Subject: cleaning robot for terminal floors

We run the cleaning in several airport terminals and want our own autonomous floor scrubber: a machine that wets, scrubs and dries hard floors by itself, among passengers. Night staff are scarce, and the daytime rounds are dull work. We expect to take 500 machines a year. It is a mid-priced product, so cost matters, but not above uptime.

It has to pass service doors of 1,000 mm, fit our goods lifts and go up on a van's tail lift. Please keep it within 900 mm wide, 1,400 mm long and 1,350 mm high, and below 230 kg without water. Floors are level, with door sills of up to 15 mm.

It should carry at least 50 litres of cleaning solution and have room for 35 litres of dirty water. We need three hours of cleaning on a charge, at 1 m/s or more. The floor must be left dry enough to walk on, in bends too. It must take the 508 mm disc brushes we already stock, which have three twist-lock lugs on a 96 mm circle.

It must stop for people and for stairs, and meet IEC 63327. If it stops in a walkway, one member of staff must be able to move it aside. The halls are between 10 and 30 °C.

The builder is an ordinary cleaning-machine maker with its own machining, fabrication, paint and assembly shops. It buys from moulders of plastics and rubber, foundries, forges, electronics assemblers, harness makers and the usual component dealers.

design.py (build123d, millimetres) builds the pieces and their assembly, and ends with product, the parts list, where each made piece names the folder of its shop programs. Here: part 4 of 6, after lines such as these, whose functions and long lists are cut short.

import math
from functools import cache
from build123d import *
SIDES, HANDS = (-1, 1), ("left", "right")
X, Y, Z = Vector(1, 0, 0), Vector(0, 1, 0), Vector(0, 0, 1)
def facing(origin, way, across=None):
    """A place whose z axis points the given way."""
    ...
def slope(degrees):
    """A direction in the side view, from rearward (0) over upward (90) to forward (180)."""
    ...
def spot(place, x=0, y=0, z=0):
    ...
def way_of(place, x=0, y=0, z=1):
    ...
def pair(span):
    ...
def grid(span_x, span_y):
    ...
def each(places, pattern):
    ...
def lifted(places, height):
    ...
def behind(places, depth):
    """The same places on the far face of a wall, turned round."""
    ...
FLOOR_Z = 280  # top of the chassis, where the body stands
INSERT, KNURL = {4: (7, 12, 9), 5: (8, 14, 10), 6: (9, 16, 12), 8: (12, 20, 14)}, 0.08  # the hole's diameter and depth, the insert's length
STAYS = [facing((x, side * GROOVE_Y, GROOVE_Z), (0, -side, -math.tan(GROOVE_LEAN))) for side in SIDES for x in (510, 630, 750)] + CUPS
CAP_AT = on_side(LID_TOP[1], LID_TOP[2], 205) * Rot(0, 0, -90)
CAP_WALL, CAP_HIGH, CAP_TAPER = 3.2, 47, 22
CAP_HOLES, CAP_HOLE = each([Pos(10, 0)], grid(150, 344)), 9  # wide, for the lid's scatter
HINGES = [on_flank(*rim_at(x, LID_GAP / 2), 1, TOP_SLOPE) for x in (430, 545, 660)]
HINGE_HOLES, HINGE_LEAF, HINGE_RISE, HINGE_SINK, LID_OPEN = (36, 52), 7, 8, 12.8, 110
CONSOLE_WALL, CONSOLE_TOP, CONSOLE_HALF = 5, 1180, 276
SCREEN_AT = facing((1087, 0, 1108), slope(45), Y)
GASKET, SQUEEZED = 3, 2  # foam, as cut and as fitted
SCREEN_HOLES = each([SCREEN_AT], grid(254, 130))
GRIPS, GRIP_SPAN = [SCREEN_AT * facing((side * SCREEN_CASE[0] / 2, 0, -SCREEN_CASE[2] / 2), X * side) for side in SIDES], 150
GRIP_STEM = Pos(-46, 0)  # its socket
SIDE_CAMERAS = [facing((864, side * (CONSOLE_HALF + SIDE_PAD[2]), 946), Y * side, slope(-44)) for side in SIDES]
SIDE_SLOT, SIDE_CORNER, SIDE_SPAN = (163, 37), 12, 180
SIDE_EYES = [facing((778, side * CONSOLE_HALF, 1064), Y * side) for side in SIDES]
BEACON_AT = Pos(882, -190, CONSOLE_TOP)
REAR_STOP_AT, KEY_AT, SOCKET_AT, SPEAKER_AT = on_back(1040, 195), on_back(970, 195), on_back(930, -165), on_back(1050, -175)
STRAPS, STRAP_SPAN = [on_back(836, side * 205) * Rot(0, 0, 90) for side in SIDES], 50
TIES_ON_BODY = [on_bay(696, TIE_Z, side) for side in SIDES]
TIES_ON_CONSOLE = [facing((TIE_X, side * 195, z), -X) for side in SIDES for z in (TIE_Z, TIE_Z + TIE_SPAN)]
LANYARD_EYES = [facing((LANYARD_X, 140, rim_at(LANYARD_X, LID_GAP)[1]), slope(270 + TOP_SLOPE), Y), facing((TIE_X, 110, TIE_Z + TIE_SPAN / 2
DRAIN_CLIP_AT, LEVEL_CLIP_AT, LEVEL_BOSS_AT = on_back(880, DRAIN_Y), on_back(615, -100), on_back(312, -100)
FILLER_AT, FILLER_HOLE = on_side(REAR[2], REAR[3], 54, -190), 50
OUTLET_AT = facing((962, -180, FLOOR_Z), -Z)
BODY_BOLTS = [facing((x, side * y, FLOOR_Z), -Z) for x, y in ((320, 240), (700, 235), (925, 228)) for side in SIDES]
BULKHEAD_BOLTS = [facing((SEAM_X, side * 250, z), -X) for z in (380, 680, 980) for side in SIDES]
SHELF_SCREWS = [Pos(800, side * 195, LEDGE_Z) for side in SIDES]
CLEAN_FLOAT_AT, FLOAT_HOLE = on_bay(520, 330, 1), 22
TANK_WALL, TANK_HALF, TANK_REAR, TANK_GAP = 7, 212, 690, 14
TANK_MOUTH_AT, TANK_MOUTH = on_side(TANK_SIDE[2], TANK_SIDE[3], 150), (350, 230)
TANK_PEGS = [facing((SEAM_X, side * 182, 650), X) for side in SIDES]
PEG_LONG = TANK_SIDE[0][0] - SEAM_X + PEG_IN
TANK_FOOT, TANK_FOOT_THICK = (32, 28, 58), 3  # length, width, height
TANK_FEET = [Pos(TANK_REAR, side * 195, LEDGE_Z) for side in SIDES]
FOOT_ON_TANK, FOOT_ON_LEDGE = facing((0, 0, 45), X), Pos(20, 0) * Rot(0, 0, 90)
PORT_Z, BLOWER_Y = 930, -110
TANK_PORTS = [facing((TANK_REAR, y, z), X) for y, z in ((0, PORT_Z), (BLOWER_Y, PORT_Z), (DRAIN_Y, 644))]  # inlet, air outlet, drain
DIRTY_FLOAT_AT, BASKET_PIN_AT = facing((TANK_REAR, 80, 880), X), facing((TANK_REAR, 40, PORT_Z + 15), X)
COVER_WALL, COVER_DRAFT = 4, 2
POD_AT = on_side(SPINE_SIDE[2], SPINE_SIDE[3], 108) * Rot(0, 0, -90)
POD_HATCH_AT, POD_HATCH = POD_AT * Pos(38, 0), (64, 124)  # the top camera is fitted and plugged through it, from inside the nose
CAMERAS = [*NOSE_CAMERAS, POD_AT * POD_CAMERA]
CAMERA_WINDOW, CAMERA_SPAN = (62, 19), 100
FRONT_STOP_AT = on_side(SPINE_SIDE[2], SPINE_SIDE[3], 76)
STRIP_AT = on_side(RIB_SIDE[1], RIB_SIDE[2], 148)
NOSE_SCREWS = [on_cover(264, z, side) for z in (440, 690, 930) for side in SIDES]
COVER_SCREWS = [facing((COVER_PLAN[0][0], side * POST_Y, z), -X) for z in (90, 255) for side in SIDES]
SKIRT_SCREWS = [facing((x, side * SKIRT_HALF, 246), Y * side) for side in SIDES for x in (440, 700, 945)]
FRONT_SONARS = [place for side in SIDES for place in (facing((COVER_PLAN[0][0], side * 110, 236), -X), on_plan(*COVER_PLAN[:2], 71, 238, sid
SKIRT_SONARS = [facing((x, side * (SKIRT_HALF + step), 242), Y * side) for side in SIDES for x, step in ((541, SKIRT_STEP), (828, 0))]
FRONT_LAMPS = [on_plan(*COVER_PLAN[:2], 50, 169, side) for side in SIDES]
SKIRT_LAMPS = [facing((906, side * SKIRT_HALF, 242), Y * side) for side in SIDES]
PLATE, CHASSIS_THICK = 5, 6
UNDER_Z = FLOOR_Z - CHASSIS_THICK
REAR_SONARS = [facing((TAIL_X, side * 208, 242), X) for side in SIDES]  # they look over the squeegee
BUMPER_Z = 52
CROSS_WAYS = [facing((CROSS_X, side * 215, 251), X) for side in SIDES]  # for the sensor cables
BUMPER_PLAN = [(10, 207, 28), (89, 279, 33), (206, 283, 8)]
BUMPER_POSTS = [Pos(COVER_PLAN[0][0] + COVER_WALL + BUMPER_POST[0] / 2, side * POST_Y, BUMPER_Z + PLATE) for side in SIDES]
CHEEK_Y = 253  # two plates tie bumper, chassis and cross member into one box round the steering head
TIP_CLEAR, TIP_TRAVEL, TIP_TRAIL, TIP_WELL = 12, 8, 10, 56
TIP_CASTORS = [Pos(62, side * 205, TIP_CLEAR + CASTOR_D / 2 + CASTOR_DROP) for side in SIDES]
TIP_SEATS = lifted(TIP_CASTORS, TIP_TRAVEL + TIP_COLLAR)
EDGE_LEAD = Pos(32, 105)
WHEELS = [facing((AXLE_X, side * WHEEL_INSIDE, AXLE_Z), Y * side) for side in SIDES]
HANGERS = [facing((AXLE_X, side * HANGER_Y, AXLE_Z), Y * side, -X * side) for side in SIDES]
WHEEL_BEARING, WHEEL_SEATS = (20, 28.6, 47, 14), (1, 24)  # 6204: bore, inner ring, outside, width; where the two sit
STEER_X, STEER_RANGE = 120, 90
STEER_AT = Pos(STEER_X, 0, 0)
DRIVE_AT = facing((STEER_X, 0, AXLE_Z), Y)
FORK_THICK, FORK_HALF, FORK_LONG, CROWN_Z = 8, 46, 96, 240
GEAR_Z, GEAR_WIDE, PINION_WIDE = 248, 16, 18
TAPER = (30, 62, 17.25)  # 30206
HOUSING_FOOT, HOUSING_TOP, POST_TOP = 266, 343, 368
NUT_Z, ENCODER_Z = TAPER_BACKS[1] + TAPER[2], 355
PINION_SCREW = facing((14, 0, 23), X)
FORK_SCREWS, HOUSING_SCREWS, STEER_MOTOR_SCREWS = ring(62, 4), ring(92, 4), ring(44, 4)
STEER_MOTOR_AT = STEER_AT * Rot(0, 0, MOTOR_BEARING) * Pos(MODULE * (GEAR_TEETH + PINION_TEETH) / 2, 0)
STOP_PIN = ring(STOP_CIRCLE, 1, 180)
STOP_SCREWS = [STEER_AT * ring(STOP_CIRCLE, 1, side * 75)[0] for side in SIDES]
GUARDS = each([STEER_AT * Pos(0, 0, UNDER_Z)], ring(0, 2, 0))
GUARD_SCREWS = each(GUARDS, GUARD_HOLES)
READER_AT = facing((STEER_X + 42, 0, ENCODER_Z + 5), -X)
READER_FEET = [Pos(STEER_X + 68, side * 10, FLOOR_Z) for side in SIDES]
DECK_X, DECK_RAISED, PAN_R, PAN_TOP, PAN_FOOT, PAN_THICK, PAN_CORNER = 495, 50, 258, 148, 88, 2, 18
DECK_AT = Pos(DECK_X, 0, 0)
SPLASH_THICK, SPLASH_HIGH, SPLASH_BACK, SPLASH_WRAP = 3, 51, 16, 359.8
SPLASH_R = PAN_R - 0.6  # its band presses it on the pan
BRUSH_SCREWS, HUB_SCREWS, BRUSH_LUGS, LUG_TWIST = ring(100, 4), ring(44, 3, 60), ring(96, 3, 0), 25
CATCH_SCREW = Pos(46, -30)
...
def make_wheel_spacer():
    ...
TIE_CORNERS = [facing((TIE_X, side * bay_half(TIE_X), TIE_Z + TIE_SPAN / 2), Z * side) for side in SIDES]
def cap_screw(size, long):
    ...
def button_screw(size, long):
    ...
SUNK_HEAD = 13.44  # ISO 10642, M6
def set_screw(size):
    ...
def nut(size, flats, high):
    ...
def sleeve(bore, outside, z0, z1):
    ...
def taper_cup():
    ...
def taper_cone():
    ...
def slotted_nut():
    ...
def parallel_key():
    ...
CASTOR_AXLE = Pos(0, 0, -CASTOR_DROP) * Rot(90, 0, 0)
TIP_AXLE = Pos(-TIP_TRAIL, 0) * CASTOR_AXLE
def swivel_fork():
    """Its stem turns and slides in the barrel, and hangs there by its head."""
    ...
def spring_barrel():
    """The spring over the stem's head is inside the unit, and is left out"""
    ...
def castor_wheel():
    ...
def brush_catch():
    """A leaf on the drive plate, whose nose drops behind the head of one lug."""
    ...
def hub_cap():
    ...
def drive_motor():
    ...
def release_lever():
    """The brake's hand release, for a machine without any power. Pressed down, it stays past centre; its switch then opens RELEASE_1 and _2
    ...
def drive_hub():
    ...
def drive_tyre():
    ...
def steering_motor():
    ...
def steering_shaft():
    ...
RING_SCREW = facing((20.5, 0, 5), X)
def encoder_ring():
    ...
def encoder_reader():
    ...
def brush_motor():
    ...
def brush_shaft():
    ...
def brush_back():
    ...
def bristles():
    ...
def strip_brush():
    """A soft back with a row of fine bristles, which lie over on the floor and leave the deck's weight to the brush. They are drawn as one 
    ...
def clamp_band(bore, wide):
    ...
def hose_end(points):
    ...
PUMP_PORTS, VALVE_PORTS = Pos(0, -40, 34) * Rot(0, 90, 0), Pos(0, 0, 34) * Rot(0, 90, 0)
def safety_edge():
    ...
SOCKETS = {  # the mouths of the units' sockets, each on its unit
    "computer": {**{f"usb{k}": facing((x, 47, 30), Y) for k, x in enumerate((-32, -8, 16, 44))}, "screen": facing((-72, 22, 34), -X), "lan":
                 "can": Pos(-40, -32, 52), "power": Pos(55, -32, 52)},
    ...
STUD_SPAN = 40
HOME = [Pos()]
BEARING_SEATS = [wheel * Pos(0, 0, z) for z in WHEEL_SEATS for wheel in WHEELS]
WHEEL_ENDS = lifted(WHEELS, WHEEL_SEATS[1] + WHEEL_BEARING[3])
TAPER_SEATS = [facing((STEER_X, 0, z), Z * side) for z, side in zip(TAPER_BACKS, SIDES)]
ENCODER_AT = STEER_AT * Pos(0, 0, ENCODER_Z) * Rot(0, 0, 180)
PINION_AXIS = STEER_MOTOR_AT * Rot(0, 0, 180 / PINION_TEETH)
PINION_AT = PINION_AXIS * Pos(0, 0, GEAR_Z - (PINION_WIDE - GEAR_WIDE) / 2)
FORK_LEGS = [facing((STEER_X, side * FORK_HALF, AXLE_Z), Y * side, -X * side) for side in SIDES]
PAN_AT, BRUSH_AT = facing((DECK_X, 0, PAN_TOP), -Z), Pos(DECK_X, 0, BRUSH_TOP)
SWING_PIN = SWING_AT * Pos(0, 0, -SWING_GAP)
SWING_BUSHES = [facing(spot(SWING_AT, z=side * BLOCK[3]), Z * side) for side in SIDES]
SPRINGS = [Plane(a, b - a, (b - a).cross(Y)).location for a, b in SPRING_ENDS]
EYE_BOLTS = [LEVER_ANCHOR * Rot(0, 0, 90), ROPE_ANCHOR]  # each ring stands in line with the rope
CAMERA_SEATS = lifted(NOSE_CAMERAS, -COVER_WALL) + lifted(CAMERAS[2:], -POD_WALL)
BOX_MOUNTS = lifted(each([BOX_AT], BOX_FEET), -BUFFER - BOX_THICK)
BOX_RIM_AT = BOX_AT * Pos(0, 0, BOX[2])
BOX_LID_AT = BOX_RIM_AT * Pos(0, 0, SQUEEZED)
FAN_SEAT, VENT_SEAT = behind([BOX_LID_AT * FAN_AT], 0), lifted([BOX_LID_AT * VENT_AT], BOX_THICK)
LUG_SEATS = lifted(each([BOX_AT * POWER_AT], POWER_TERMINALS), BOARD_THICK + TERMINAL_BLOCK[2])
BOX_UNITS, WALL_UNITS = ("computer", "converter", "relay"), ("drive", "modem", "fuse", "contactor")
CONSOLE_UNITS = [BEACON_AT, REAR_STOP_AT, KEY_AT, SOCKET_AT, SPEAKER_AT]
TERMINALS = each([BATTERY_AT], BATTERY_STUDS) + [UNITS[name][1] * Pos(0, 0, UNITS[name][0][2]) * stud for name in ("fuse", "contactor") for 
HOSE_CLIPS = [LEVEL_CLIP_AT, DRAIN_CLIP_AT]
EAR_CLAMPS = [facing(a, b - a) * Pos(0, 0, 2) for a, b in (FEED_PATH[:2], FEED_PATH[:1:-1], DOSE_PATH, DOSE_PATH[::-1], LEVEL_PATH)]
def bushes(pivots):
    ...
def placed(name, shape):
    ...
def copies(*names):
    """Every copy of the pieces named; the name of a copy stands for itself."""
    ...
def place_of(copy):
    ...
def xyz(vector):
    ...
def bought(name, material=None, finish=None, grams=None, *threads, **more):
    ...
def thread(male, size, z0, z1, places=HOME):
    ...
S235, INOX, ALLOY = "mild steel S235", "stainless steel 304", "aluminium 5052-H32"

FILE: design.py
STEERING_BEARING, STEERING_DRIVE = "tapered roller bearing 30206 J2", "steering gear motor 56 mm, 24 V 60 W, planetary 51:1, 60 rpm, 5 N m"
STOP_BUTTON = "compact plug-in emergency stop button 22 mm, twist release, two break contacts"
SONAR, LAMP = "ultrasonic sensor 12 V, LIN", "marker lamp, LED, 12 V 1 W, LIN"
SHUT_OFF = "ball-float shut-off with air screen, 38 mm socket"
TIP_CASTOR = "spring-loaded swivel castor 40 mm in an M16 x 1.5 barrel, travel 8 at 20 to 40 N, 1 kN closed"
BUFFER_MOUNT = bought("rubber buffer mount 20 x 20 M6, two tapped holes", "rubber NR", "black rubber", 17, *thread(False, 6, 0, BUFFER_THREAD),
                      *thread(False, 6, BUFFER, BUFFER - BUFFER_THREAD))
LOCK_NUT = bought("all-metal prevailing torque nut M8, ISO 7042, A2", INOX, "stainless steel", 5, *thread(False, 8, 0, 7.3))
HINGE = "torque hinge 60 x 72, 5 N m, holes 36 x 52 for countersunk M6"
STUD = bought("low-head shoulder screw 8 x 4.5, M6, A2", INOX, "stainless steel", 7, *thread(True, 6, 0, -11))


def threaded_insert(size):
    return bought(f"knurled heat-set insert M{size}", "brass", "brass", round(size ** 2 / 9, 1), *thread(False, size, 0, -INSERT[size][2]))


def rubber_collar(hole, wall):
    return bought(f"rubber sealing collar for a {hole} mm hole in a {wall} mm wall", "rubber EPDM", "black rubber", 2)


def split_grommet(bore, sheet):
    return bought(f"slit rubber grommet {bore} for a {GROMMET_HOLE} mm hole in {sheet} mm sheet", "rubber EPDM", "black rubber", 6)


def stud_threads(name):
    return thread(True, 8, UNITS[name][0][2], UNITS[name][0][2] + 14, pair(STUD_SPAN))


PLACES = {
    "Chassis": HOME,
    "Bumper post": BUMPER_POSTS,
    "Bumper cheek": [Pos(0, side * CHEEK_Y) for side in SIDES],
    "Bumper plate": lifted(HOME, BUMPER_Z),
    "Axle hanger": HANGERS,
    "Axle beam": [AXLE_BEAM_AT],
    "Stub axle": WHEELS,
    "Cross member": HOME,
    "Link hanger": HOME,
    "Swing block": [SWING_AT],
    "Lever guide": HOME,
    "Lever post": [Pos(LEVER_PIVOT.position)],
    "Actuator post": [Pos(TAIL_PIN.position)],
    "Safety edge": lifted(HOME, BUMPER_Z),
    "Castor shelf": [Pos(0, 0, TIP_SEATS[0].position.Z + CHASSIS_THICK / 2) * Rot(turn, 0, 0) for turn in (180, 0)],
    "Tip castor barrel": lifted(TIP_CASTORS, TIP_TRAVEL),
    "Tip castor fork": TIP_CASTORS,
    "Tip castor wheel": each(TIP_CASTORS, [TIP_AXLE]),
    "Tip castor nut": lifted(TIP_SEATS, CHASSIS_THICK),
    "Wheel hub": WHEELS,
    "Tyre": WHEELS,
    "Wheel bearing outer": BEARING_SEATS,
    "Wheel bearing inner": BEARING_SEATS,
    "Wheel spacer": lifted(WHEELS, WHEEL_SEATS[0] + WHEEL_BEARING[3]),
    "Wheel washer": WHEEL_ENDS,
    "Wheel screw": lifted(WHEEL_ENDS, 2),
    "Hub cap": WHEELS,
    "Steering housing": [STEER_AT],
    "Housing screw": lifted(each([STEER_AT], HOUSING_SCREWS), FLOOR_Z),
    "Steering cup": TAPER_SEATS,
    "Steering cone": TAPER_SEATS,
    "Steering seal": lifted([STEER_AT], HOUSING_FOOT + 1),
    "Steering post": [STEER_AT],
    "Steering gear": lifted([STEER_AT], GEAR_Z),
    "Fork crown": lifted([STEER_AT], CROWN_Z),
    "Fork leg": FORK_LEGS,
    "Fork screw": behind(each([STEER_AT], FORK_SCREWS), FORK_THICK - CROWN_Z),
    "Stop pin": lifted(each([STEER_AT], STOP_PIN), GEAR_Z + GEAR_WIDE),
    "Stop screw": behind(STOP_SCREWS, -UNDER_Z),
    "Stop nut": lifted(STOP_SCREWS, FLOOR_Z),
    "Gear guard": GUARDS,
    "Guard screw": GUARD_SCREWS,
    "Bearing nut": lifted([STEER_AT], NUT_Z),
    "Encoder ring": [ENCODER_AT],
    "Ring screw": lifted([ENCODER_AT * RING_SCREW], -0.01),
    "Encoder reader": [READER_AT],
    "Encoder bracket": HOME,
    "Reader screw": behind(each([READER_AT], pair(24)), 3),
    "Bracket washer": lifted(READER_FEET, 3),
    "Bracket screw": lifted(READER_FEET, 4),
    "Steering motor": lifted([STEER_MOTOR_AT], FLOOR_Z),
    "Steering motor shaft": lifted([PINION_AXIS], FLOOR_Z),
    "Steering motor screw": behind(each([STEER_MOTOR_AT], STEER_MOTOR_SCREWS), -UNDER_Z),
    "Steering pinion": [PINION_AT],
    "Pinion screw": lifted([PINION_AT * PINION_SCREW], -1),
    "Drive motor": [DRIVE_AT],
    "Release lever": [DRIVE_AT],
    "Drive hub": [DRIVE_AT],
    "Drive tyre": [DRIVE_AT],
    "Axle nut": lifted(FORK_LEGS, FORK_THICK),
    "Deck pan": [PAN_AT],
    "Splash skirt": lifted([DECK_AT], DECK_RAISED + 3),
    "Skirt band": lifted([DECK_AT], PAN_FOOT + 2),
    "Deck bracket": HOME,
    "Clevis": [CLEVIS_AT],
    "Lift cheek": LIFT_CHEEKS,
    "Brush motor": [BRUSH_MOTOR_AT],
    "Brush motor shaft": [BRUSH_MOTOR_AT],
    "Brush motor screw": behind(each([BRUSH_MOTOR_AT], BRUSH_SCREWS), PLATE + PAN_THICK),
    "Shaft key": [BRUSH_MOTOR_AT],
    "Brush hub": lifted([BRUSH_AT], PLATE),
    "Drive plate": [BRUSH_AT],
    "Plate screw": behind(each([BRUSH_AT], HUB_SCREWS), 0),
    "Shaft screw": behind([BRUSH_AT], 0),
    "Brush catch": lifted([BRUSH_AT], PLATE),
    "Catch screw": [BRUSH_AT * CATCH_SCREW * Pos(0, 0, PLATE + 0.8)],
    "Brush back": [BRUSH_AT],
    "Bristles": lifted([DECK_AT], DECK_RAISED),
    "Nozzle": [NOZZLE_AT * Rot(0, 0, 180)],
    "Nozzle nut": behind([NOZZLE_AT], PAN_THICK),
    "Deck link": lifted(HANGER_PIVOTS, LINK_STAND),
    "Deck bush": bushes(HANGER_PIVOTS + DECK_PIVOTS),
    "Hanger pin": HANGER_PIVOTS,
    "Hanger nut": behind(HANGER_PIVOTS, PLATE),
    "Deck pin": DECK_PIVOTS,
    "Deck nut": behind(DECK_PIVOTS, PLATE),
    "Lift bridge": HOME,
    "Bridge screw": lifted(BRIDGE_SCREWS, PLATE),
    "Actuator": [DECK_ACTUATOR_AT, TAIL_ACTUATOR_AT],
    "Actuator rod": [DECK_ACTUATOR_AT, TAIL_ACTUATOR_AT],
    "Clevis pin": [CLEVIS_PIN_AT],
    "Clevis nut": behind([CLEVIS_PIN_AT], PLATE),
    "Float sleeve": EYE_FACES,
    "Lift bolt": lifted(EYE_FACES[:1], FLOAT_SLEEVE[1]),
    "Lift nut": lifted(EYE_FACES[1:], FLOAT_SLEEVE[1]),
    "Swing bush": SWING_BUSHES,
    "Swing fork": [SWING_AT],
    "Stop bar": [SWING_AT],
    "Link yoke": HOME,
    "Swing pin": [SWING_PIN],
    "Swing nut": behind([SWING_PIN], PLATE),
    "Trailing link": lifted(YOKE_PIVOTS[:2], LINK_STAND),
    "Trailing bush": bushes(YOKE_PIVOTS[:2] + CARRIER_PIVOTS[:2]),
    "Pitch link": lifted(YOKE_PIVOTS[2:], 0.2),
    "Yoke pin": YOKE_PIVOTS,
    "Yoke nut": behind(YOKE_PIVOTS, PLATE),
    "Carrier": HOME,
    "Carrier pin": CARRIER_PIVOTS,
    "Carrier nut": behind(CARRIER_PIVOTS, PLATE),
    "Squeegee top": HOME,
    "Rear wall": STRIP_PLACES["rear wall"],
    "Front wall": STRIP_PLACES["front wall"],
    "Rear blade": STRIP_PLACES["rear blade"],
    "Front blade": STRIP_PLACES["front blade"],
    "Rear strap": STRIP_PLACES["rear strap"],
    "Front strap": STRIP_PLACES["front strap"],
    "Blade screw": REAR_BLADE_SCREWS + FRONT_BLADE_SCREWS,
    "Suction spigot": [Pos(SQUEEGEE_X, 0, CARRIER_Z)],
    "Star knob": KNOBS,
    "Squeegee castor fork": SQUEEGEE_CASTORS,
    "Squeegee castor wheel": each(SQUEEGEE_CASTORS, [CASTOR_AXLE]),
    "Height nut": [Pos(p.position.X, p.position.Y, ROOF_Z - 5) for p in SQUEEGEE_CASTORS],
    "Castor lock nut": [Pos(p.position.X, p.position.Y, CARRIER_Z) for p in SQUEEGEE_CASTORS],
    "Guard roller": lifted(ROLLERS, 0.2),
    "Roller pin": ROLLERS,
    "Anchor": AXLE_ANCHORS + CARRIER_ANCHORS,
    "Eye bolt": EYE_BOLTS,
    "Eye bolt nut": behind([LEVER_ANCHOR], LINK_THICK) + behind([ROPE_ANCHOR], PLATE),
    "Centring spring": SPRINGS,
    "Lift lever": lifted([LEVER_PIVOT], LINK_STAND),
    "Lever bush": bushes([LEVER_PIVOT]) + [LEVER_GLIDE],
    "Lever pin": [LEVER_PIVOT],
    "Eye pin": [LEVER_PIN, TAIL_PIN],
    "Main body": HOME,
    "Body insert M8": BODY_INSERTS[8],
    "Body insert M6": BODY_INSERTS[6],
    "Body insert M5": BODY_INSERTS[5],
    "Body washer": lifted(BODY_BOLTS, CHASSIS_THICK),
    "Body bolt": lifted(BODY_BOLTS, CHASSIS_THICK + 2),
    "Filler neck": [FILLER_AT],
    "Filler cap": [FILLER_AT],
    "Outlet boss": [OUTLET_AT, LEVEL_BOSS_AT],
    "Tank stay": STAYS,
    "Shut-off valve": [BALL_VALVE_AT],
    "Strainer": [STRAINER_AT],
    "Pump": [PUMP_AT],
    "Solenoid valve": [VALVE_AT],
    "Pump screw": lifted(PUMP_SCREWS + VALVE_SCREWS, FOOT),
    "Feed hose": HOME,
    "Dosing hose": HOME,
    "Level elbow": [LEVEL_ELBOW_AT],
    "Level hose": HOME,
    "Ear clamp": EAR_CLAMPS[:4],
    "Level clamp": EAR_CLAMPS[4:],
    "Level plug": hose_end(LEVEL_PATH),
    "Level clip": HOSE_CLIPS[:1],
    "Drain clip": HOSE_CLIPS[1:],
    "Clip screw": lifted(HOSE_CLIPS, 4),
    "Float switch": [CLEAN_FLOAT_AT, DIRTY_FLOAT_AT],
    "Float collar": [CLEAN_FLOAT_AT, DIRTY_FLOAT_AT],
    "Recovery tank": HOME,
    "Tank insert": TANK_INSERTS[6],
    "Tank foot": TANK_FEET,
    "Foot screw": lifted(TANK_INSERTS[6], TANK_FOOT_THICK),
    "Ledge screw": lifted(each(TANK_FEET, [FOOT_ON_LEDGE]), TANK_FOOT_THICK),
    "Tank peg": behind(TANK_PEGS, -PEG_LONG),
    "Peg screw": behind(TANK_PEGS, BULKHEAD_THICK),
    "Tank spigot": TANK_PORTS,
    "Float cage": TANK_PORTS[1:2],
    "Float ball": [BALL_AT],
    "Drain elbow": TANK_PORTS[2:],
    "Debris basket": [Pos(TANK_REAR - TANK_WALL, 0, PORT_Z)],
    "Basket insert": behind([BASKET_PIN_AT], TANK_WALL),
    "Basket screw": behind([BASKET_PIN_AT], TANK_WALL + 1.5),
    "Lid gasket": [TANK_MOUTH_AT],
    "Suction hose": HOME,
    "Hose coupling": [COUPLING_AT],
    "Squeegee cuff": [SQUEEGEE_CUFF_AT],
    "Cuff clamp": lifted([SQUEEGEE_CUFF_AT], 12),
    "Air hose": HOME,
    "Drain hose": HOME,
    "Drain plug": hose_end(DRAIN_PATH),
    "Hose clamp": HOSE_CLAMPS,
    "Blower shelf": HOME,
    "Shelf screw": lifted(SHELF_SCREWS, SHELF_THICK),
    "Blower buffer": BLOWER_MOUNTS,
    "Blower": [BLOWER_AT],
    "Blower screw": behind(BLOWER_MOUNTS, SHELF_THICK) + lifted(BLOWER_MOUNTS, BUFFER + FOOT),
    "Silencer": [BLOWER_AT * HORN],
    "Exhaust hose": HOME,
    "Exhaust clamp": [facing(spot(EXHAUST_AT, z=4), -Z, Y)],
    "Lid": HOME,
    "Lid insert M6": LID_INSERTS[6],
    "Lid insert M5": LID_INSERTS[5],
    "Lid cap": [CAP_AT],
    "Cap washer": lifted(each([CAP_AT], CAP_HOLES), CAP_WALL),
    "Cap screw": lifted(each([CAP_AT], CAP_HOLES), CAP_WALL + 2),
    "Hinge foot": HINGES,
    "Hinge leaf": HINGES,
    "Hinge screw": lifted(each(HINGES, grid(*HINGE_HOLES)), HINGE_LEAF + (SUNK_HEAD - HINGE_SINK) / 2),
    "Lid lanyard": HOME,
    "Lanyard screw": lifted(LANYARD_EYES, 2),
    "Console": HOME,
    "Console insert M6": CONSOLE_INSERTS[6],
    "Console insert M5": CONSOLE_INSERTS[5],
    "Console insert M4": CONSOLE_INSERTS[4],
    "Console strap": STRAPS,
    "Console angle": TIE_CORNERS,
    "Console screw": lifted(each(STRAPS, pair(STRAP_SPAN)), 3),
    "Angle screw": lifted(TIES_ON_CONSOLE, 3),
    "Console stud": TIES_ON_BODY,
    "Grip": GRIPS,
    "Grip screw": lifted(each(GRIPS, pair(GRIP_SPAN)), 6),
    "Grip collar": each(GRIPS, [GRIP_STEM]),
    "Screen gasket": [SCREEN_AT],
    "Touch screen": [SCREEN_AT],
    "Screen screw": lifted(SCREEN_HOLES, SQUEEZED + 4),
    "Side camera": lifted(SIDE_CAMERAS, -CONSOLE_WALL),
    "Camera seal": SIDE_CAMERAS,
    "Camera washer": each(SIDE_CAMERAS, pair(SIDE_SPAN)),
    "Side camera screw": lifted(each(SIDE_CAMERAS, pair(SIDE_SPAN)), 0.8),

    "Side eye": SIDE_EYES,
    "Eye collar": SIDE_EYES,
    "Stop button": [FRONT_STOP_AT, REAR_STOP_AT],
    "Stop button head": [FRONT_STOP_AT, REAR_STOP_AT],
    "Key switch": [KEY_AT],
    "Charge socket": [SOCKET_AT],
    "Loudspeaker": [SPEAKER_AT],
    "Beacon": [BEACON_AT],
    "Beacon lens": [BEACON_AT],
    "Panel nut": behind([FRONT_STOP_AT], COVER_WALL) + behind(CONSOLE_UNITS, CONSOLE_WALL),
    "Nose": HOME,
    "Nose screw": NOSE_SCREWS,
    "Camera pod": [POD_AT],
    "Depth camera": CAMERA_SEATS,
    "Camera bracket": CAMERA_SEATS,
    "Camera nut": behind(each(CAMERA_SEATS, pair(CAMERA_SPAN)), 2),
    "Camera screw": behind(each(CAMERA_SEATS, pair(45)), 24),
    "Window screw": each(CAMERAS, pair(CAMERA_SPAN)),
    "Light strip": [STRIP_AT],
    "Front cover": HOME,
    "Cover screw": COVER_SCREWS,
    "Left skirt": HOME,
    "Right skirt": HOME,
    "Skirt screw": SKIRT_SCREWS,
    "Cover collar": FRONT_SONARS + FRONT_LAMPS,
    "Skirt collar": SKIRT_SONARS + SKIRT_LAMPS,
    "Front sonar": FRONT_SONARS,
    "Side sonar": SKIRT_SONARS,
    "Front lamp": FRONT_LAMPS,
    "Side lamp": SKIRT_LAMPS,
    "Rear collar": REAR_SONARS,
    "Rear sonar": REAR_SONARS,
    "Drop sensor": DROP_SENSORS,
    "Sensor bracket": HOME,
    "Drop sensor screw": lifted(DROP_SCREWS, DROP_SHEET),
    "Lidar arm": HOME,
    "Lidar shim": LIDAR_FEET,
    "Lidar foot screw": lifted(LIDAR_FEET, LIDAR_SHIM + LIDAR_SHEET),
    "Lidar": [LIDAR_AT],
    "Lidar screw": behind(LIDAR_SCREWS[::2], LIDAR_SHEET) + behind(LIDAR_SCREWS[1::2], LIDAR_SHEET + DROP_SHEET),
    "Cable arm": HOME,
    "Arm screw": lifted(CABLE_ARM_SCREWS, PLATE),
    "Battery tray": [BATTERY_AT],
    "Battery": [BATTERY_AT],
    "Battery strap": [BATTERY_AT],
    "Tray screw": TRAY_SCREWS,
    "Bulkhead": HOME,
    "Bulkhead nut M5": behind(NOSE_SCREWS, COVER_WALL + BULKHEAD_THICK) + behind(CABLE_ARM_SCREWS, BULKHEAD_THICK),
    "Bulkhead nut M4": behind(unit_feet(*WALL_UNITS), BULKHEAD_THICK),
    "Bulkhead washer": lifted(BULKHEAD_BOLTS, BULKHEAD_THICK),
    "Bulkhead screw": lifted(BULKHEAD_BOLTS, BULKHEAD_THICK + 1.6),
    "Box buffer": BOX_MOUNTS,
    "Electronics box": [BOX_AT],
    "Corner sealant": each([BOX_AT], BOX_CORNERS),
    "Box washer": each([BOX_AT], BOX_FEET),
    "Box screw": behind(BOX_MOUNTS, BULKHEAD_THICK) + lifted(each([BOX_AT], BOX_FEET), 0.5),
    "Clinch nut": behind(each([BOX_RIM_AT], BOX_LID_HOLES) + unit_feet(*BOX_UNITS), BOX_THICK),
    "Standoff": lifted(each([BOX_AT], BOARD_POSTS), -STANDOFF_HIGH),
    "Power board": [BOX_AT * POWER_AT],
    "Power terminal": lifted(LUG_SEATS, -TERMINAL_BLOCK[2]),
    "Lug washer": lifted(LUG_SEATS, LUG_THICK),
    "Lug screw": lifted(LUG_SEATS, LUG_THICK + 0.5),
    "Lug cap": lifted(LUG_SEATS, LUG_THICK + 0.5),
    "Control board": [BOX_AT * CONTROL_AT],
    "Board screw": lifted(each([BOX_AT], BOARD_POSTS), BOARD_THICK),
    "Computer": [UNITS["computer"][1]],
    "Converter": [UNITS["converter"][1]],
    "Safety relay": [UNITS["relay"][1]],
    "Traction drive": [UNITS["drive"][1]],
    "Modem": [UNITS["modem"][1]],
    "Main fuse": [UNITS["fuse"][1]],
    "Contactor": [UNITS["contactor"][1]],
    "Terminal nut": lifted(TERMINALS, 2),
    "Terminal cap": lifted(TERMINALS, 2.5),
    "Box unit screw": lifted(unit_feet(*BOX_UNITS), FOOT),
    "Wall unit screw": lifted(unit_feet(*WALL_UNITS), FOOT),
    "Supply grommet": [BOX_AT * BOX_GROMMETS["supply"]],
    "Plus grommet": [BOX_AT * BOX_GROMMETS["plus"]],
    "Battery grommet": [BATTERY_GROMMET],
    "Loads grommet": [BOX_AT * BOX_GROMMETS["loads"]],
    "Console grommet": [BOX_AT * BOX_GROMMETS["console"]],
    "Drive grommet": [BOX_AT * BOX_GROMMETS["drive"]],
    "Base grommet": [BOX_AT * BOX_GROMMETS["base"]],
    "Nose grommet": [BOX_AT * BOX_GROMMETS["nose"]],
    "Pump grommet": FLOOR_GROMMETS[:1],
    "Sensor grommet": FLOOR_GROMMETS[1:],
    "Wheel grommet": [WHEEL_GROMMET],
    "Box gasket": [BOX_RIM_AT],
    "Box lid": [BOX_LID_AT],
    "Fan nut": behind(each(FAN_SEAT + VENT_SEAT, FAN_HOLES), BOX_THICK),
    "Air duct": lifted([BOX_LID_AT * FAN_AT], BOX_THICK),
    "Inlet filter": [BOX_LID_AT * Pos(FAN_AT.position.X, DUCT_MOUTH, BOX_THICK)],
    "Fan": FAN_SEAT,
    "Fan screw": lifted(each(FAN_SEAT, FAN_HOLES), FAN_THICK),
    "Outlet filter": VENT_SEAT,
    "Filter screw": lifted(each(VENT_SEAT, FAN_HOLES), VENT_THICK),
    "Box lid screw": lifted(each([BOX_LID_AT], BOX_LID_HOLES), BOX_THICK),
    "Tie mount": [place for _, place in TIE_MOUNTS.values()],
    "Tie saddle": list(TIE_SADDLES.values()),
    "Saddle screw": lifted([*SADDLE_SCREWS, BAY_SADDLE_SCREW], FOOT),
}


# ---------------------------------------------------------------- wiring
def socket(copy, plug, place, **more):
    return {"on": copy, "by": plug, "at": xyz(place.position), "out": xyz(way_of(place)), "row": xyz(way_of(place, 1, 0, 0)), **more}


def on_unit(copy, plug, at, out, **more):
    """An end at a point of a bought unit, in that unit's own coordinates."""
    return socket(copy, plug, place_of(copy) * facing(at, out), **more)


def in_unit(copy, mouth, plug, **more):
    return socket(copy, plug, place_of(copy) * SOCKETS[copy[:-2].split()[-1].lower()][mouth], keyed=f"label {mouth}", **more)


def on_board(board, reference, **more):
    return {"board": f"{board} board-1", "ref": reference, "keyed": f"label {reference}", **more}


def lug(copy, terminal, out):
    return {"on": copy, "by": "ring M8", "at": xyz(TERMINALS[terminal].position), "out": xyz(out), "row": xyz(way_of(TERMINALS[terminal]))}


def board_lug(k):
    return {"on": f"Power terminal-{k + 1}", "by": "ring M5", "mm2": 25, "at": xyz(LUG_SEATS[k].position), "out": xyz(-Z), "row": xyz(way_of(LUG_SEATS[k]))}


def ties(*names, rise=10):
    mounts = dict(zip([*TIE_MOUNTS, *TIE_SADDLES], copies("Tie mount", "Tie saddle")))
    return {name: {"tie": mounts[name], "at": xyz(spot(place_of(mounts[name]), z=rise)), "along": xyz(way_of(place_of(mounts[name]), 1, 0, 0))} for name in names}


def gland(name):
    copy = f"{name.capitalize()} grommet-1"
    return {"by": copy, "at": xyz(spot(place_of(copy), z=-1)), "along": xyz(way_of(place_of(copy)))}


def in_box(u, v, w):
    return xyz(spot(BOX_AT, u, v, w))


def breakout(at, along):
    return {"at": xyz(at), "along": xyz(along)}


def braided(*via):
    return {"via": list(via), "cover": "braid"}


def wires(first, second, nets, size, amps, shift=0, far_shift=0):
    nets = nets.split() if isinstance(nets, str) else nets
    colours = ["red" if net[0] == "+" or net.endswith("_P") else "black" if net == "GND" else ("blue", "yellow", "white", "green", "brown")[k % 5] for k, net in enumerate(nets)]
    return [[net, f"{first}.{k + 1 + shift}", f"{second}.{k + 1 + far_shift}", f"{size} {colour}", amps] for k, (net, colour) in enumerate(zip(nets, colours))]


def data_cable(first, second, kind="USB cable", d=3.5, amps=0.6):
    return {"kind": kind, "d": d, "from": first, "to": second, "amps": amps}


def jumper(name, after, first, second, way, nets, size, amps, **more):
    return {"name": name, "after": after, "ends": {"a": first, "b": second}, "runs": [["a", *way, "b"]], "wires": wires("a", "b", nets, size, amps), **more}


def bus_nodes(k):
    """The sonars and lamps of one side. Each has a moulded M8 lead of its own from that side's sealed splice."""
    return [f"Front lamp-{k + 1}", *copies("Front sonar")[3 * k:3 * k + 3], *copies("Side sonar")[2 * k:2 * k + 2], f"Side lamp-{k + 1}", f"Rear sonar-{k + 1}"]


def bus_ends(k):
    ends = {copy: on_unit(copy, "M8 3", (0, 0, -20), -Z, keyed=f"label {copy}") for copy in bus_nodes(k)}
    for copy in bus_nodes(k)[4:7]:
        ends[copy].update(exit=xyz(-X), row=xyz(Z))
    return {**ends, f"splice {HANDS[k]}": {"by": "splice", **breakout(spot(TIE_SADDLES[f"middle {HANDS[k]}"], z=10) + Y * SIDES[k] * 22, Y * SIDES[k])}}


def bus_leads(k):
    cores = [[net, str(pin + 1), str(pin + 1), colour, 0.1] for pin, (net, colour) in enumerate(zip(CONTROL_PLUGS[f"J{9 + k}"], ("brown", "blue", "black")))]
    return [{"kind": "3x0.14 PUR cable", "d": 3.5, "from": f"splice {HANDS[k]}", "to": copy, "cores": cores} for copy in bus_nodes(k)]


def bus_runs(k):
    middle, splice, front, side, rear = (f"{name} {HANDS[k]}" for name in ("middle", "splice", "front", "side", "rear"))
    lamp, ahead, corner, cheek, flank_sonar, tail_sonar, tail_lamp, astern = bus_nodes(k)
    y = SIDES[k]
    return [[middle, 23, splice], [splice, 115, front], [front, 150, lamp], [front, 160, ahead], [front, 120, corner], [splice, 100, cheek],
            braided(splice, 245, xyz(CROSS_WAYS[k].position), side), [side, 110, flank_sonar], [side, 295, [590, 256 * y, 264], [670, 256 * y, 264], rear], [rear, 120, tail_sonar], [rear, 200, [830, 232 * y, 262], tail_lamp],
            [rear, 255, [800, 226 * y, 252], [890, 226 * y, 244], astern]]


PINNED = {"fitted_in_place": True}  # the housing goes on after the wires have passed their grommet
MAIN_LEAD = ("25 mm2 flex", 65)
ENCODER_CORES = {"+5S": "red", "GND": "black", "SIN_P": "green", "SIN_N": "yellow", "COS_P": "white", "COS_N": "brown"}
IN_BOX, ON_BULKHEAD = "Box unit screw-1", "Bulkhead screw-1"
HARNESSES = [
    jumper("Link", IN_BOX, on_board("Control", "J4"), on_board("Power", "J11"), [70], LINK_NETS, "AWG26", 0.05),
    jumper("Computer CAN", IN_BOX, on_board("Control", "J5"), in_unit("Computer-1", "can", "JST XH 3"), [80], CONTROL_PLUGS["J5"], "AWG24", 0.05),
    jumper("Converter in", IN_BOX, on_board("Control", "J3"), in_unit("Converter-1", "in", "JST VH 2"), [365, in_box(-120, 14, 30), in_box(60, 20, 40)], "+24L GND", "AWG18", 2.6),
    jumper("Converter out", IN_BOX, in_unit("Converter-1", "out", "Mini-Fit 2"), in_unit("Computer-1", "power", "Mini-Fit 2"), [165], "+12P GND", "AWG18", 5),
    jumper("Relay", IN_BOX, on_board("Control", "J7"), in_unit("Safety relay-1", "control", "JST XH 4"), [350, in_box(0, 60, 66)], CONTROL_PLUGS["J7"], "AWG24", 0.4),
    jumper("Fan", ON_BULKHEAD, on_board("Control", "J18"), on_unit("Fan-1", "JST PA 2", (-FAN / 2, 0, FAN_THICK / 2), -X, keyed="label fan"), [420], CONTROL_PLUGS["J18"], "AWG24", 0.13),
    jumper("Battery plus", ON_BULKHEAD, lug("Battery-1", 0, -X), lug("Main fuse-1", 3, Vector(0, 4, -3).normalized()), [165, "plus", 235, "wall", 160, [235, -35, 435]], "+PACK", *MAIN_LEAD,
           holds={**ties("plus", rise=11), "wall": gland("battery")}),
    jumper("Fuse link", ON_BULKHEAD, lug("Main fuse-1", 2, -Z), lug("Contactor-1", 4, -Z), [120], "+FUSED", *MAIN_LEAD),
    jumper("Supply plus", ON_BULKHEAD, lug("Contactor-1", 5, Z), board_lug(0), [55, "wall", 130], "+24V", *MAIN_LEAD, holds={"wall": gland("plus")}),
    jumper("Supply minus", ON_BULKHEAD, lug("Battery-1", 1, -X), board_lug(1), [280, "minus", 310, in_box(130, -170, -12), in_box(130, -170, 8)], "GND", *MAIN_LEAD,
           holds=ties("minus", rise=11)),
    {"name": "Loads", "after": ON_BULKHEAD,
     "ends": {**{plug: on_board("Power", plug, **PINNED) for plug in ("J3", "J4", "J6", "J7", "J8", "J9")},
              "brush": on_unit("Brush motor-1", "Deutsch 2", (0, 0, 246), Z, amps=25, mm2=4),  # the DTP size
              "vacuum": on_unit("Blower-1", "XT60", (0, 0, 0), -Z),
              "deck": on_unit("Actuator-1", "Superseal 2", (-48, 0, 16), -Z), "tail": on_unit("Actuator-2", "Superseal 2", (-48, 0, 16), -Z, **PINNED),
              "pump": on_unit("Pump-1", "Superseal 2", (-30, 20, 32), -X, keyed="label pump", **PINNED), "valve": on_unit("Solenoid valve-1", "Superseal 2", (14, 0, 62), X, keyed="label valve", **PINNED)},
     "holds": {"wall": gland("loads"), "floor": gland("pump"), "board": breakout(in_box(70, -55, 56), Z), **ties("bridge", "blower", rise=11)},
     "runs": [["J3", 115, "wall"], ["J4", 125, "wall"], ["J6", 85, "board"], ["J7", 105, "board"], ["J8", 80, "board"], ["J9", 75, "board"], braided("board", 175, in_box(55, -150, 60), "wall"),
              ["wall", 420, "blower"], ["blower", 190, "vacuum"], braided("wall", 195, [340, -25, 470], "bridge"), ["wall", 225, [350, 0, 470], "deck"],
              ["bridge", 170, [460, -40, 470], "brush"], braided("bridge", 270, [500, -115, 380], "floor"), ["floor", 160, "tail"], ["floor", 175, [548, -150, 215], "pump"], ["floor", 115, "valve"]],
     "wires": wires("J3", "brush", "BRUSH_N BRUSH_P", "AWG12 silicone", 21) + wires("J4", "vacuum", "BLOWER_N BLOWER_P", "AWG12 silicone", 17) + wires("J6", "pump", "+24F PUMP_N", "AWG18 silicone", 1.3)
     + wires("J7", "valve", "+24F VALVE_N", "AWG18 silicone", 0.4) + wires("J8", "deck", "DECK_1 DECK_2", "AWG18 silicone", 2.5) + wires("J9", "tail", "TAIL_1 TAIL_2", "AWG18 silicone", 2.5)},
    {"name": "Drive", "after": ON_BULKHEAD,
     "ends": {"feed": on_board("Power", "J5", **PINNED), "bridge": on_board("Power", "J10", **PINNED), "can": on_board("Control", "J6", **PINNED), "angle": on_board("Control", "J8", **PINNED),
              "supply": in_unit("Traction drive-1", "supply", "XT60"), "node": in_unit("Traction drive-1", "can", "JST XH 4"), "safe": in_unit("Traction drive-1", "safe", "Micro-Fit 2x4"),
              "relay": in_unit("Safety relay-1", "coil", "Micro-Fit 2x7", **PINNED), "coil": in_unit("Contactor-1", "coil", "Micro-Fit 2x2"), "precharge": on_board("Power", "J12"),
              "motor": on_unit("Steering motor-1", "Superseal 2", (0, 0, 153.5), Z), "reader": on_unit("Encoder reader-1", "JST PA 4", (18, 0, 7), X)},
     "holds": {"wall": gland("drive")},
     "runs": [["feed", 240, in_box(-70, -135, 66), "wall"], ["bridge", 325, in_box(-60, -100, 74), "wall"], braided("can", 260, in_box(-120, -90, 52), "wall"), ["angle", 160, "wall"],
              ["wall", 95, "supply"], ["wall", 115, "node"], ["wall", 305, [232, 100, 465], [240, -20, 478], "motor"], braided("wall", 230, [165, 120, 400], "reader"),
              braided("relay", 490, in_box(30, 8, 68), in_box(-60, -110, 84), "wall"), ["relay", 250, "precharge"], ["wall", 135, "safe"], braided("wall", 405, [255, 100, 470], [255, -20, 482], [215, -120, 462], "coil")],
     "wires": wires("feed", "supply", "GND DRIVE_P", "AWG12 silicone", 17) + wires("bridge", "motor", "STEER_1 STEER_2", "AWG18 silicone", 2.5)
     + wires("can", "node", CONTROL_PLUGS["J6"], "AWG24", 0.05) + wires("angle", "reader", CONTROL_PLUGS["J8"], "AWG24", 0.05)
     + wires("relay", "coil", "COIL_P COIL_N MIRROR_1 MIRROR_2", "AWG24", 0.3) + wires("relay", "precharge", "PRECHARGE GND", "AWG24", 0.1, 12)
     + wires("relay", "safe", "STO_1 STO_2 CREEP_1 CREEP_2 AHEAD_1 AHEAD_2 BACK_1 BACK_2", "AWG26", 0.05, 4)},
    {"name": "Wheel", "after": ON_BULKHEAD,
     "ends": {"phases": in_unit("Traction drive-1", "phases", "MR60", **PINNED), "signals": in_unit("Traction drive-1", "signals", "Micro-Fit 2x5", **PINNED),
              "encoder": in_unit("Traction drive-1", "encoder", "Micro-Fit 2x3", **PINNED), "motor": on_unit("Drive motor-1", "lead", (0, 0, 66), Z, pitch=1)},
     "holds": ties("arm", "fork", "leg", rise=11),
     "runs": [["phases", 200, "arm"], ["signals", 155, "arm"], ["encoder", 135, "arm"],
              ["arm", 350, [STEER_X + 20, 0, SHELF_Z + 22], [STEER_X, 0, SHELF_Z - 10], [STEER_X, 0, POST_TOP], [STEER_X, 0, CROWN_Z + 5], "fork"],
              ["fork", 150, [STEER_X + 72, 40, 218], "leg"], ["leg", 100, "motor"]],
     "wires": wires("motor", "phases", "U V W", "AWG14 silicone", 14) + wires("motor", "signals", "+5E GND HALL_A HALL_B HALL_C BRAKE_P BRAKE_N RELEASE_1 RELEASE_2", "AWG24 silicone", 0.5, 3),
     "cables": [{"kind": "6x0.08 screened twisted-pair robot cable", "d": 3.6, "from": "motor", "to": "encoder",
                 "cores": [[net, str(13 + k), str(1 + k), colour, 0.05] for k, (net, colour) in enumerate(ENCODER_CORES.items())]}]},
    {"name": "Base", "after": ON_BULKHEAD,
     "ends": {"left": on_board("Control", "J9", **PINNED), "right": on_board("Control", "J10", **PINNED), "feed": on_board("Control", "J14", **PINNED),
              "lan": in_unit("Computer-1", "lan", "RJ45", **PINNED), "relay": in_unit("Safety relay-1", "edge", "Micro-Fit 2x7", **PINNED),
              "scan": on_unit("Lidar-1", "RJ45", (-14, 30, 22), Y), "lidar": on_unit("Lidar-1", "M8 6", (10, 30, 22), Y), "edge": on_unit("Safety edge-1", "lead", (BUMPER_PLAN[0][0] + 5, EDGE_LEAD.position.Y, -3), X),
              **{f"drop {hand}": on_unit(copy, "M8 4", (0, 0, -DROP_CASE[2]), -Z, keyed=f"label {hand}") for hand, copy in zip(HANDS, copies("Drop sensor"))}, **bus_ends(0), **bus_ends(1)},
     "holds": {"wall": gland("base"), "floor": gland("sensor"), **ties("box", *list(TIE_SADDLES)[:-1])},
     "runs": [["left", 80, "box"], ["right", 75, "box"], ["feed", 75, "box"], ["lan", 295, in_box(-165, 0, 50), in_box(-75, -95, 50), "box"], braided("relay", 405, in_box(40, 20, 82), in_box(-22, -90, 45), "box"),
              braided("box", 95, "wall"), ["wall", 235, [160, 75, 440], [90, 50, 455], "scan"], braided("wall", 230, [150, 50, 455], [80, 25, 470], "lidar"), braided("wall", 250, [190, 110, 380], "floor"),
              braided("wall", 210, [165, 0, 425], "drop left"), braided("wall", 165, "drop right"),
              ["floor", 135, "cross"], ["floor", 44, "middle right"], ["cross", 155, "middle left"], ["front right", 300, xyz(spot(EDGE_LEAD, 25, 0, 130)), xyz(spot(EDGE_LEAD, z=BUMPER_Z + PLATE)), "edge"],
              *bus_runs(0), *bus_runs(1)],
     "wires": wires("feed", "lidar", CONTROL_PLUGS["J14"], "AWG24", 0.2) + wires("lidar", "relay", "OSSD_1 OSSD_2 FIELD_A FIELD_B", "AWG26", 0.02, 2) + wires("relay", "edge", "EDGE_1 EDGE_2", "AWG24", 0.01, 4)
     + [wire for k, hand in enumerate(HANDS) for wire in wires(hand, f"splice {hand}", CONTROL_PLUGS[f"J{9 + k}"], "AWG24", 0.35)
        + wires("relay", f"drop {hand}", f"+24S GND DROP_{k + 1}1 DROP_{k + 1}2", "AWG26", 0.05, 6 + 4 * k)],
     "cables": [data_cable("lan", "scan", "Cat6", 4.5, 0.1), *bus_leads(0), *bus_leads(1)]},
    # A loop over the box lets the nose stand 250 off while it is plugged
    {"name": "Nose", "after": ON_BULKHEAD,
     "ends": {**{f"usb{k}": in_unit("Computer-1", f"usb{k}", "USB-A") for k in range(4)}, **{f"camera{k}": on_unit(f"Depth camera-{k + 1}", "USB-C", (0, 0, -22), -Z) for k in range(3)},
              "modem": in_unit("Modem-1", "usb", "USB-C"), "relay": in_unit("Safety relay-1", "front", "Micro-Fit 2x2"), "stop": on_unit("Stop button-1", "Micro-Fit 2x2", (0, 0, -32), -Z),
              "lamp": on_board("Control", "J12"), "strip": on_unit("Light strip-1", "JST PA 2", (0, 0, -8), -Z)},
     "holds": {"wall": gland("nose"), "brow": breakout((190, 50, 985), -Y), "lid": {**ties("lid", rise=8)["lid"], "after": "Box lid screw-1"}},
     "runs": [["usb0", 95, "wall"], ["usb1", 90, "wall"], ["usb2", 95, "wall"], ["usb3", 105, "wall"], braided("relay", 255, in_box(50, 175, 76), "wall"), ["lamp", 280, in_box(-90, 90, 66), "wall"],
              braided("wall", 380, [245, 90, 1005], [245, 190, 995], [185, 200, 985], "brow"), ["brow", 260, [135, 10, 965], "camera0"], ["brow", 130, "camera1"],
              ["brow", 230, xyz(spot(POD_HATCH_AT, 15, 0, -30)), xyz(spot(POD_HATCH_AT, 20, 0, 0)), "camera2"], ["brow", 110, "stop"],
              ["wall", 230, [250, -10, 990], "modem"], ["wall", 290, [150, 70, 985], "lid"], ["lid", 380, [120, 110, 680], [110, 50, 590], "strip"]],
     "wires": wires("relay", "stop", "FRONT_11 FRONT_12 FRONT_21 FRONT_22", "AWG24", 0.05) + wires("lamp", "strip", CONTROL_PLUGS["J12"], "AWG24", 0.15),
     "cables": [*(data_cable(f"usb{k}", f"camera{k}") for k in range(3)), data_cable("usb3", "modem")]},
    {"name": "Screen hub", "after": "Touch screen-1",
     "ends": {**{f"port{k}": on_unit("Touch screen-1", "USB-C", (u, 0, -22), -Z) for k, u in enumerate((-50, 50, -25, 25))}, "audio": on_unit("Touch screen-1", "JST PA 2", (-30, -25, -22), -Z),
              **{f"camera{k}": on_unit(copy, "USB-C", (0, 0, -28 if k < 2 else -26), -Z) for k, copy in enumerate(copies("Side camera", "Side eye"))},
              "speaker": on_unit("Loudspeaker-1", "JST PA 2", (0, 0, -32), -Z)},
     "holds": {"neck": breakout(spot(SCREEN_AT, 0, 15, -170), way_of(SCREEN_AT))},
     "runs": [["port0", 145, "neck"], ["port1", 145, "neck"], ["port2", 140, "neck"], ["port3", 140, "neck"], ["audio", 160, "neck"],
              ["neck", 265, "camera0"], ["neck", 265, "camera1"], ["neck", 325, "camera2"], ["neck", 325, "camera3"], ["neck", 215, "speaker"]],
     "wires": wires("audio", "speaker", "SOUND_P SOUND_N", "AWG24", 0.6), "cables": [data_cable(f"port{k}", f"camera{k}") for k in range(4)]},
    # A service loop in the bay lets the console stand 400 off while it is plugged through its hatch
    {"name": "Console", "after": "Hose clamp-4",
     "ends": {**{plug: on_board("Control", plug, **PINNED) for plug in ("J1", "J2", "J11", "J13", "J16", "J17")}, "video": in_unit("Computer-1", "screen", "USB-C"),
              "relay": in_unit("Safety relay-1", "rear", "Micro-Fit 2x5"), "pack": on_unit("Battery-1", "Micro-Fit 2x2", (-BATTERY[0] / 2, 105, 110), -X, keyed="label BMS"),
              "outlet": on_unit("Battery-1", "Mini-Fit 2", (-BATTERY[0] / 2, 105, 140), -X), "charge": on_unit("Battery-1", "XT60", (-BATTERY[0] / 2, 105, 190), -X),
              "clean": on_unit("Float switch-1", "JST PA 2", (0, 0, 14), Z), "dirty": on_unit("Float switch-2", "JST PA 2", (0, 0, 14), Z),
              "screen": on_unit("Touch screen-1", "USB-C", (30, -25, -22), -Z), "stop": on_unit("Stop button-2", "Micro-Fit 2x2", (0, 0, -32), -Z),
              "key": on_unit("Key switch-1", "JST VH 2", (0, 0, -32), -Z), "beacon": on_unit("Beacon-1", "JST PA 2", (0, 0, -32), -Z),
              **{f"{hand} grip": on_unit(copy, "M8 5", spot(GRIP_STEM, z=-20), -Z, keyed=f"label {hand}") for hand, copy in zip(HANDS, copies("Grip"))},
              "inlet": on_unit("Charge socket-1", "XT60", (0, -3.5, -32), -Z), "pilot": on_unit("Charge socket-1", "JST PA 2", (0, 6, -32), -Z, keyed="label pilot")},
     "holds": {"wall": gland("console"), **ties("console", rise=12), **ties("level", rise=8),
               "hose": {"tie": "Suction hose-1", "at": [BLOWER_X, HOSE_D / 2 + 7, 680], "along": [0, 0, 1]}, "hatch": breakout((845, 55, 950), slope(50))},
     "runs": [["J1", 135, "wall"], ["J2", 155, "wall"], ["J11", 105, "wall"], ["J13", 105, "wall"], ["video", 355, in_box(-185, 40, 50), in_box(-150, -80, 62), "wall"],
              braided("relay", 455, in_box(30, 14, 72), in_box(-80, -90, 60), "wall"), ["J16", 115, "wall"], ["J17", 125, "wall"],
              braided("wall", 385, "pack"), ["wall", 205, "level"], ["level", 230, "clean"], ["wall", 365, "outlet"], braided("wall", 425, "console"), ["charge", 150, "console"],
              braided("console", 255, [790, 60, 600], "hose"), ["hose", 260, "dirty"],
              braided("hose", 680, [850, 70, 745], [855, 175, 760], [755, 185, 785], [740, 95, 810], [800, 70, 870], "hatch"),
              ["hatch", 320, "screen"], braided("hatch", 230, "stop"), ["hatch", 220, "key"], ["hatch", 380, "beacon"], ["hatch", 300, "inlet"], ["hatch", 310, "pilot"],
              braided("hatch", 380, "left grip"), braided("hatch", 340, "right grip")],
     "wires": wires("J1", "outlet", "+BAT GND", "AWG16", 3.5) + wires("J2", "key", "+BAT KEY", "AWG16", 3.5) + wires("J11", "clean", "CLEAN GND", "AWG24", 0.01)
     + wires("J11", "dirty", "DIRTY GND", "AWG24", 0.01, 2) + wires("J13", "beacon", CONTROL_PLUGS["J13"], "AWG24", 0.15) + wires("relay", "stop", "REAR_11 REAR_12 REAR_21 REAR_22", "AWG24", 0.05)
     + wires("relay", "pilot", "PILOT_1 PILOT_2", "AWG24", 0.01, 4) + wires("J16", "pack", CONTROL_PLUGS["J16"], "AWG24", 0.05) + wires("inlet", "charge", "CHARGE_N CHARGE_P", "AWG12 silicone", 25)
     + [wire for k, hand in enumerate(HANDS) for wire in wires("J17", f"{hand} grip", CONTROL_PLUGS["J17"][3 * k:3 * k + 3], "AWG26", 0.02, 3 * k)
        + wires("relay", f"{hand} grip", f"HOLD_{k + 1}1 HOLD_{k + 1}2", "AWG26", 0.01, 6 + 2 * k, 3)],
     "cables": [data_cable("video", "screen", d=4.5, amps=3)]},
    {"name": "Solution hose", "after": "Deck pin-1",
     "ends": {"valve": socket("Solenoid valve-1", "fitting", VALVE_AT * VALVE_PORTS * facing((0, 0, -32), -Z)), "nozzle": on_unit("Nozzle-1", "fitting", (0, 24, 12), Y)},
     "runs": [["valve", 460, [385, -175, 215], [450, -215, 185], [560, -150, 172], "nozzle"]], "cables": [{"kind": "black PU hose 14x10", "d": 14, "from": "valve", "to": "nozzle"}]},
]


if __name__ == "__main__":
    assembly = Compound(children=[
        *placed("Chassis", make_chassis()),  # Chassis
        *placed("Bumper post", make_bumper_post()),  # Bumper post
        *placed("Bumper cheek", make_bumper_cheek()),  # Bumper cheek
        *placed("Bumper plate", make_bumper_plate()),  # Bumper plate
        *placed("Axle hanger", make_axle_hanger()),  # Axle hanger
        *placed("Axle beam", make_axle_beam()),  # Axle beam
        *placed("Stub axle", make_stub_axle()),  # Stub axle
        *placed("Cross member", make_cross_member()),  # Cross member
        *placed("Link hanger", make_link_hanger()),  # Link hanger
        *placed("Swing block", make_swing_block()),  # Swing block
        *placed("Lever guide", make_lever_guide()),  # Lever guide
        *placed("Lever post", make_lever_post()),  # Lever post
        *placed("Actuator post", make_actuator_post()),  # Actuator post
        *placed("Safety edge", safety_edge()),  # Safety edge
        *placed("Castor shelf", make_castor_shelf()),  # Castor shelf
        *placed("Tip castor barrel", spring_barrel()),  # Tip castor barrel
        *placed("Tip castor fork", swivel_fork()),  # Tip castor fork
        *placed("Tip castor wheel", castor_wheel()),  # Tip castor wheel
        *placed("Tip castor nut", nut(16, 24, 8)),  # Tip castor nut
        *placed("Wheel hub", make_wheel_hub()),  # Wheel hub
        *placed("Tyre", make_tyre()),  # Tyre
        *placed("Wheel bearing outer", sleeve(WHEEL_BEARING[1] + 0.06, WHEEL_BEARING[2], 0, WHEEL_BEARING[3])),  # Wheel bearing outer
        *placed("Wheel bearing inner", sleeve(*WHEEL_BEARING[:2], 0, WHEEL_BEARING[3])),  # Wheel bearing inner
        *placed("Wheel spacer", make_wheel_spacer()),  # Wheel spacer
        *placed("Wheel washer", sleeve(8.4, 24, 0, 2)),  # Wheel washer
        *placed("Wheel screw", button_screw(8, 16)),  # Wheel screw
        *placed("Hub cap", hub_cap()),  # Hub cap
        *placed("Steering housing", make_steering_housing()),  # Steering housing
        *placed("Housing screw", cap_screw(6, 14)),  # Housing screw
        *placed("Steering cup", taper_cup()),  # Steering cup
        *placed("Steering cone", taper_cone()),  # Steering cone
        *placed("Steering seal", sleeve(40, TAPER[1], 0, 7)),  # Steering seal
        *placed("Steering post", make_steering_post()),  # Steering post
        *placed("Steering gear", make_steering_gear()),  # Steering gear
        *placed("Fork crown", make_fork_crown()),  # Fork crown
        *placed("Fork leg", make_fork_leg()),  # Fork leg
        *placed("Fork screw", cap_screw(8, 30)),  # Fork screw
        *placed("Stop pin", cap_screw(8, 12)),  # Stop pin
        *placed("Stop screw", cap_screw(8, 16)),  # Stop screw
        *placed("Stop nut", nut(8, 13, 7.3)),  # Stop nut
        *placed("Gear guard", make_gear_guard()),  # Gear guard
        *placed("Guard screw", button_screw(5, 8)),  # Guard screw
        *placed("Bearing nut", slotted_nut()),  # Bearing nut
        *placed("Encoder ring", encoder_ring()),  # Encoder ring
        *placed("Ring screw", set_screw(5)),  # Ring screw
        *placed("Encoder reader", encoder_reader()),  # Encoder reader
        *placed("Encoder bracket", make_encoder_bracket()),  # Encoder bracket
        *placed("Reader screw", cap_screw(3, 8)),  # Reader screw
        *placed("Bracket washer", sleeve(5.3, 10, 0, 1)),  # Bracket washer
        *placed("Bracket screw", button_screw(5, 10)),  # Bracket screw
        *placed("Steering motor", steering_motor()),  # Steering motor
        *placed("Steering motor shaft", steering_shaft()),  # Steering motor shaft
        *placed("Steering motor screw", cap_screw(5, 12)),  # Steering motor screw
        *placed("Steering pinion", make_steering_pinion()),  # Steering pinion
        *placed("Pinion screw", set_screw(6)),  # Pinion screw
        *placed("Drive motor", drive_motor()),  # Drive motor
        *placed("Release lever", release_lever()),  # Release lever
        *placed("Drive hub", drive_hub()),  # Drive hub
        *placed("Drive tyre", drive_tyre()),  # Drive tyre
        *placed("Axle nut", nut(16, 24, 8)),  # Axle nut
        *placed("Deck pan", make_deck_pan()),  # Deck pan
        *placed("Splash skirt", strip_brush()),  # Splash skirt
        *placed("Skirt band", clamp_band(2 * (SPLASH_R + SPLASH_THICK), 12)),  # Skirt band
        *placed("Deck bracket", make_deck_bracket()),  # Deck bracket
        *placed("Clevis", make_clevis()),  # Clevis
        *placed("Lift cheek", make_lift_cheek()),  # Lift cheek
        *placed("Brush motor", brush_motor()),  # Brush motor
        *placed("Brush motor shaft", brush_shaft()),  # Brush motor shaft
        *placed("Brush motor screw", cap_screw(8, 20)),  # Brush motor screw
        *placed("Shaft key", parallel_key()),  # Shaft key
        *placed("Brush hub", make_brush_hub()),  # Brush hub
        *placed("Drive plate", make_drive_plate()),  # Drive plate
        *placed("Plate screw", cap_screw(6, 16)),  # Plate screw
        *placed("Shaft screw", cap_screw(8, 20)),  # Shaft screw
        *placed("Brush catch", brush_catch()),  # Brush catch
        *placed("Catch screw", button_screw(4, 5)),  # Catch screw
        *placed("Brush back", brush_back()),  # Brush back
        *placed("Bristles", bristles()),  # Bristles
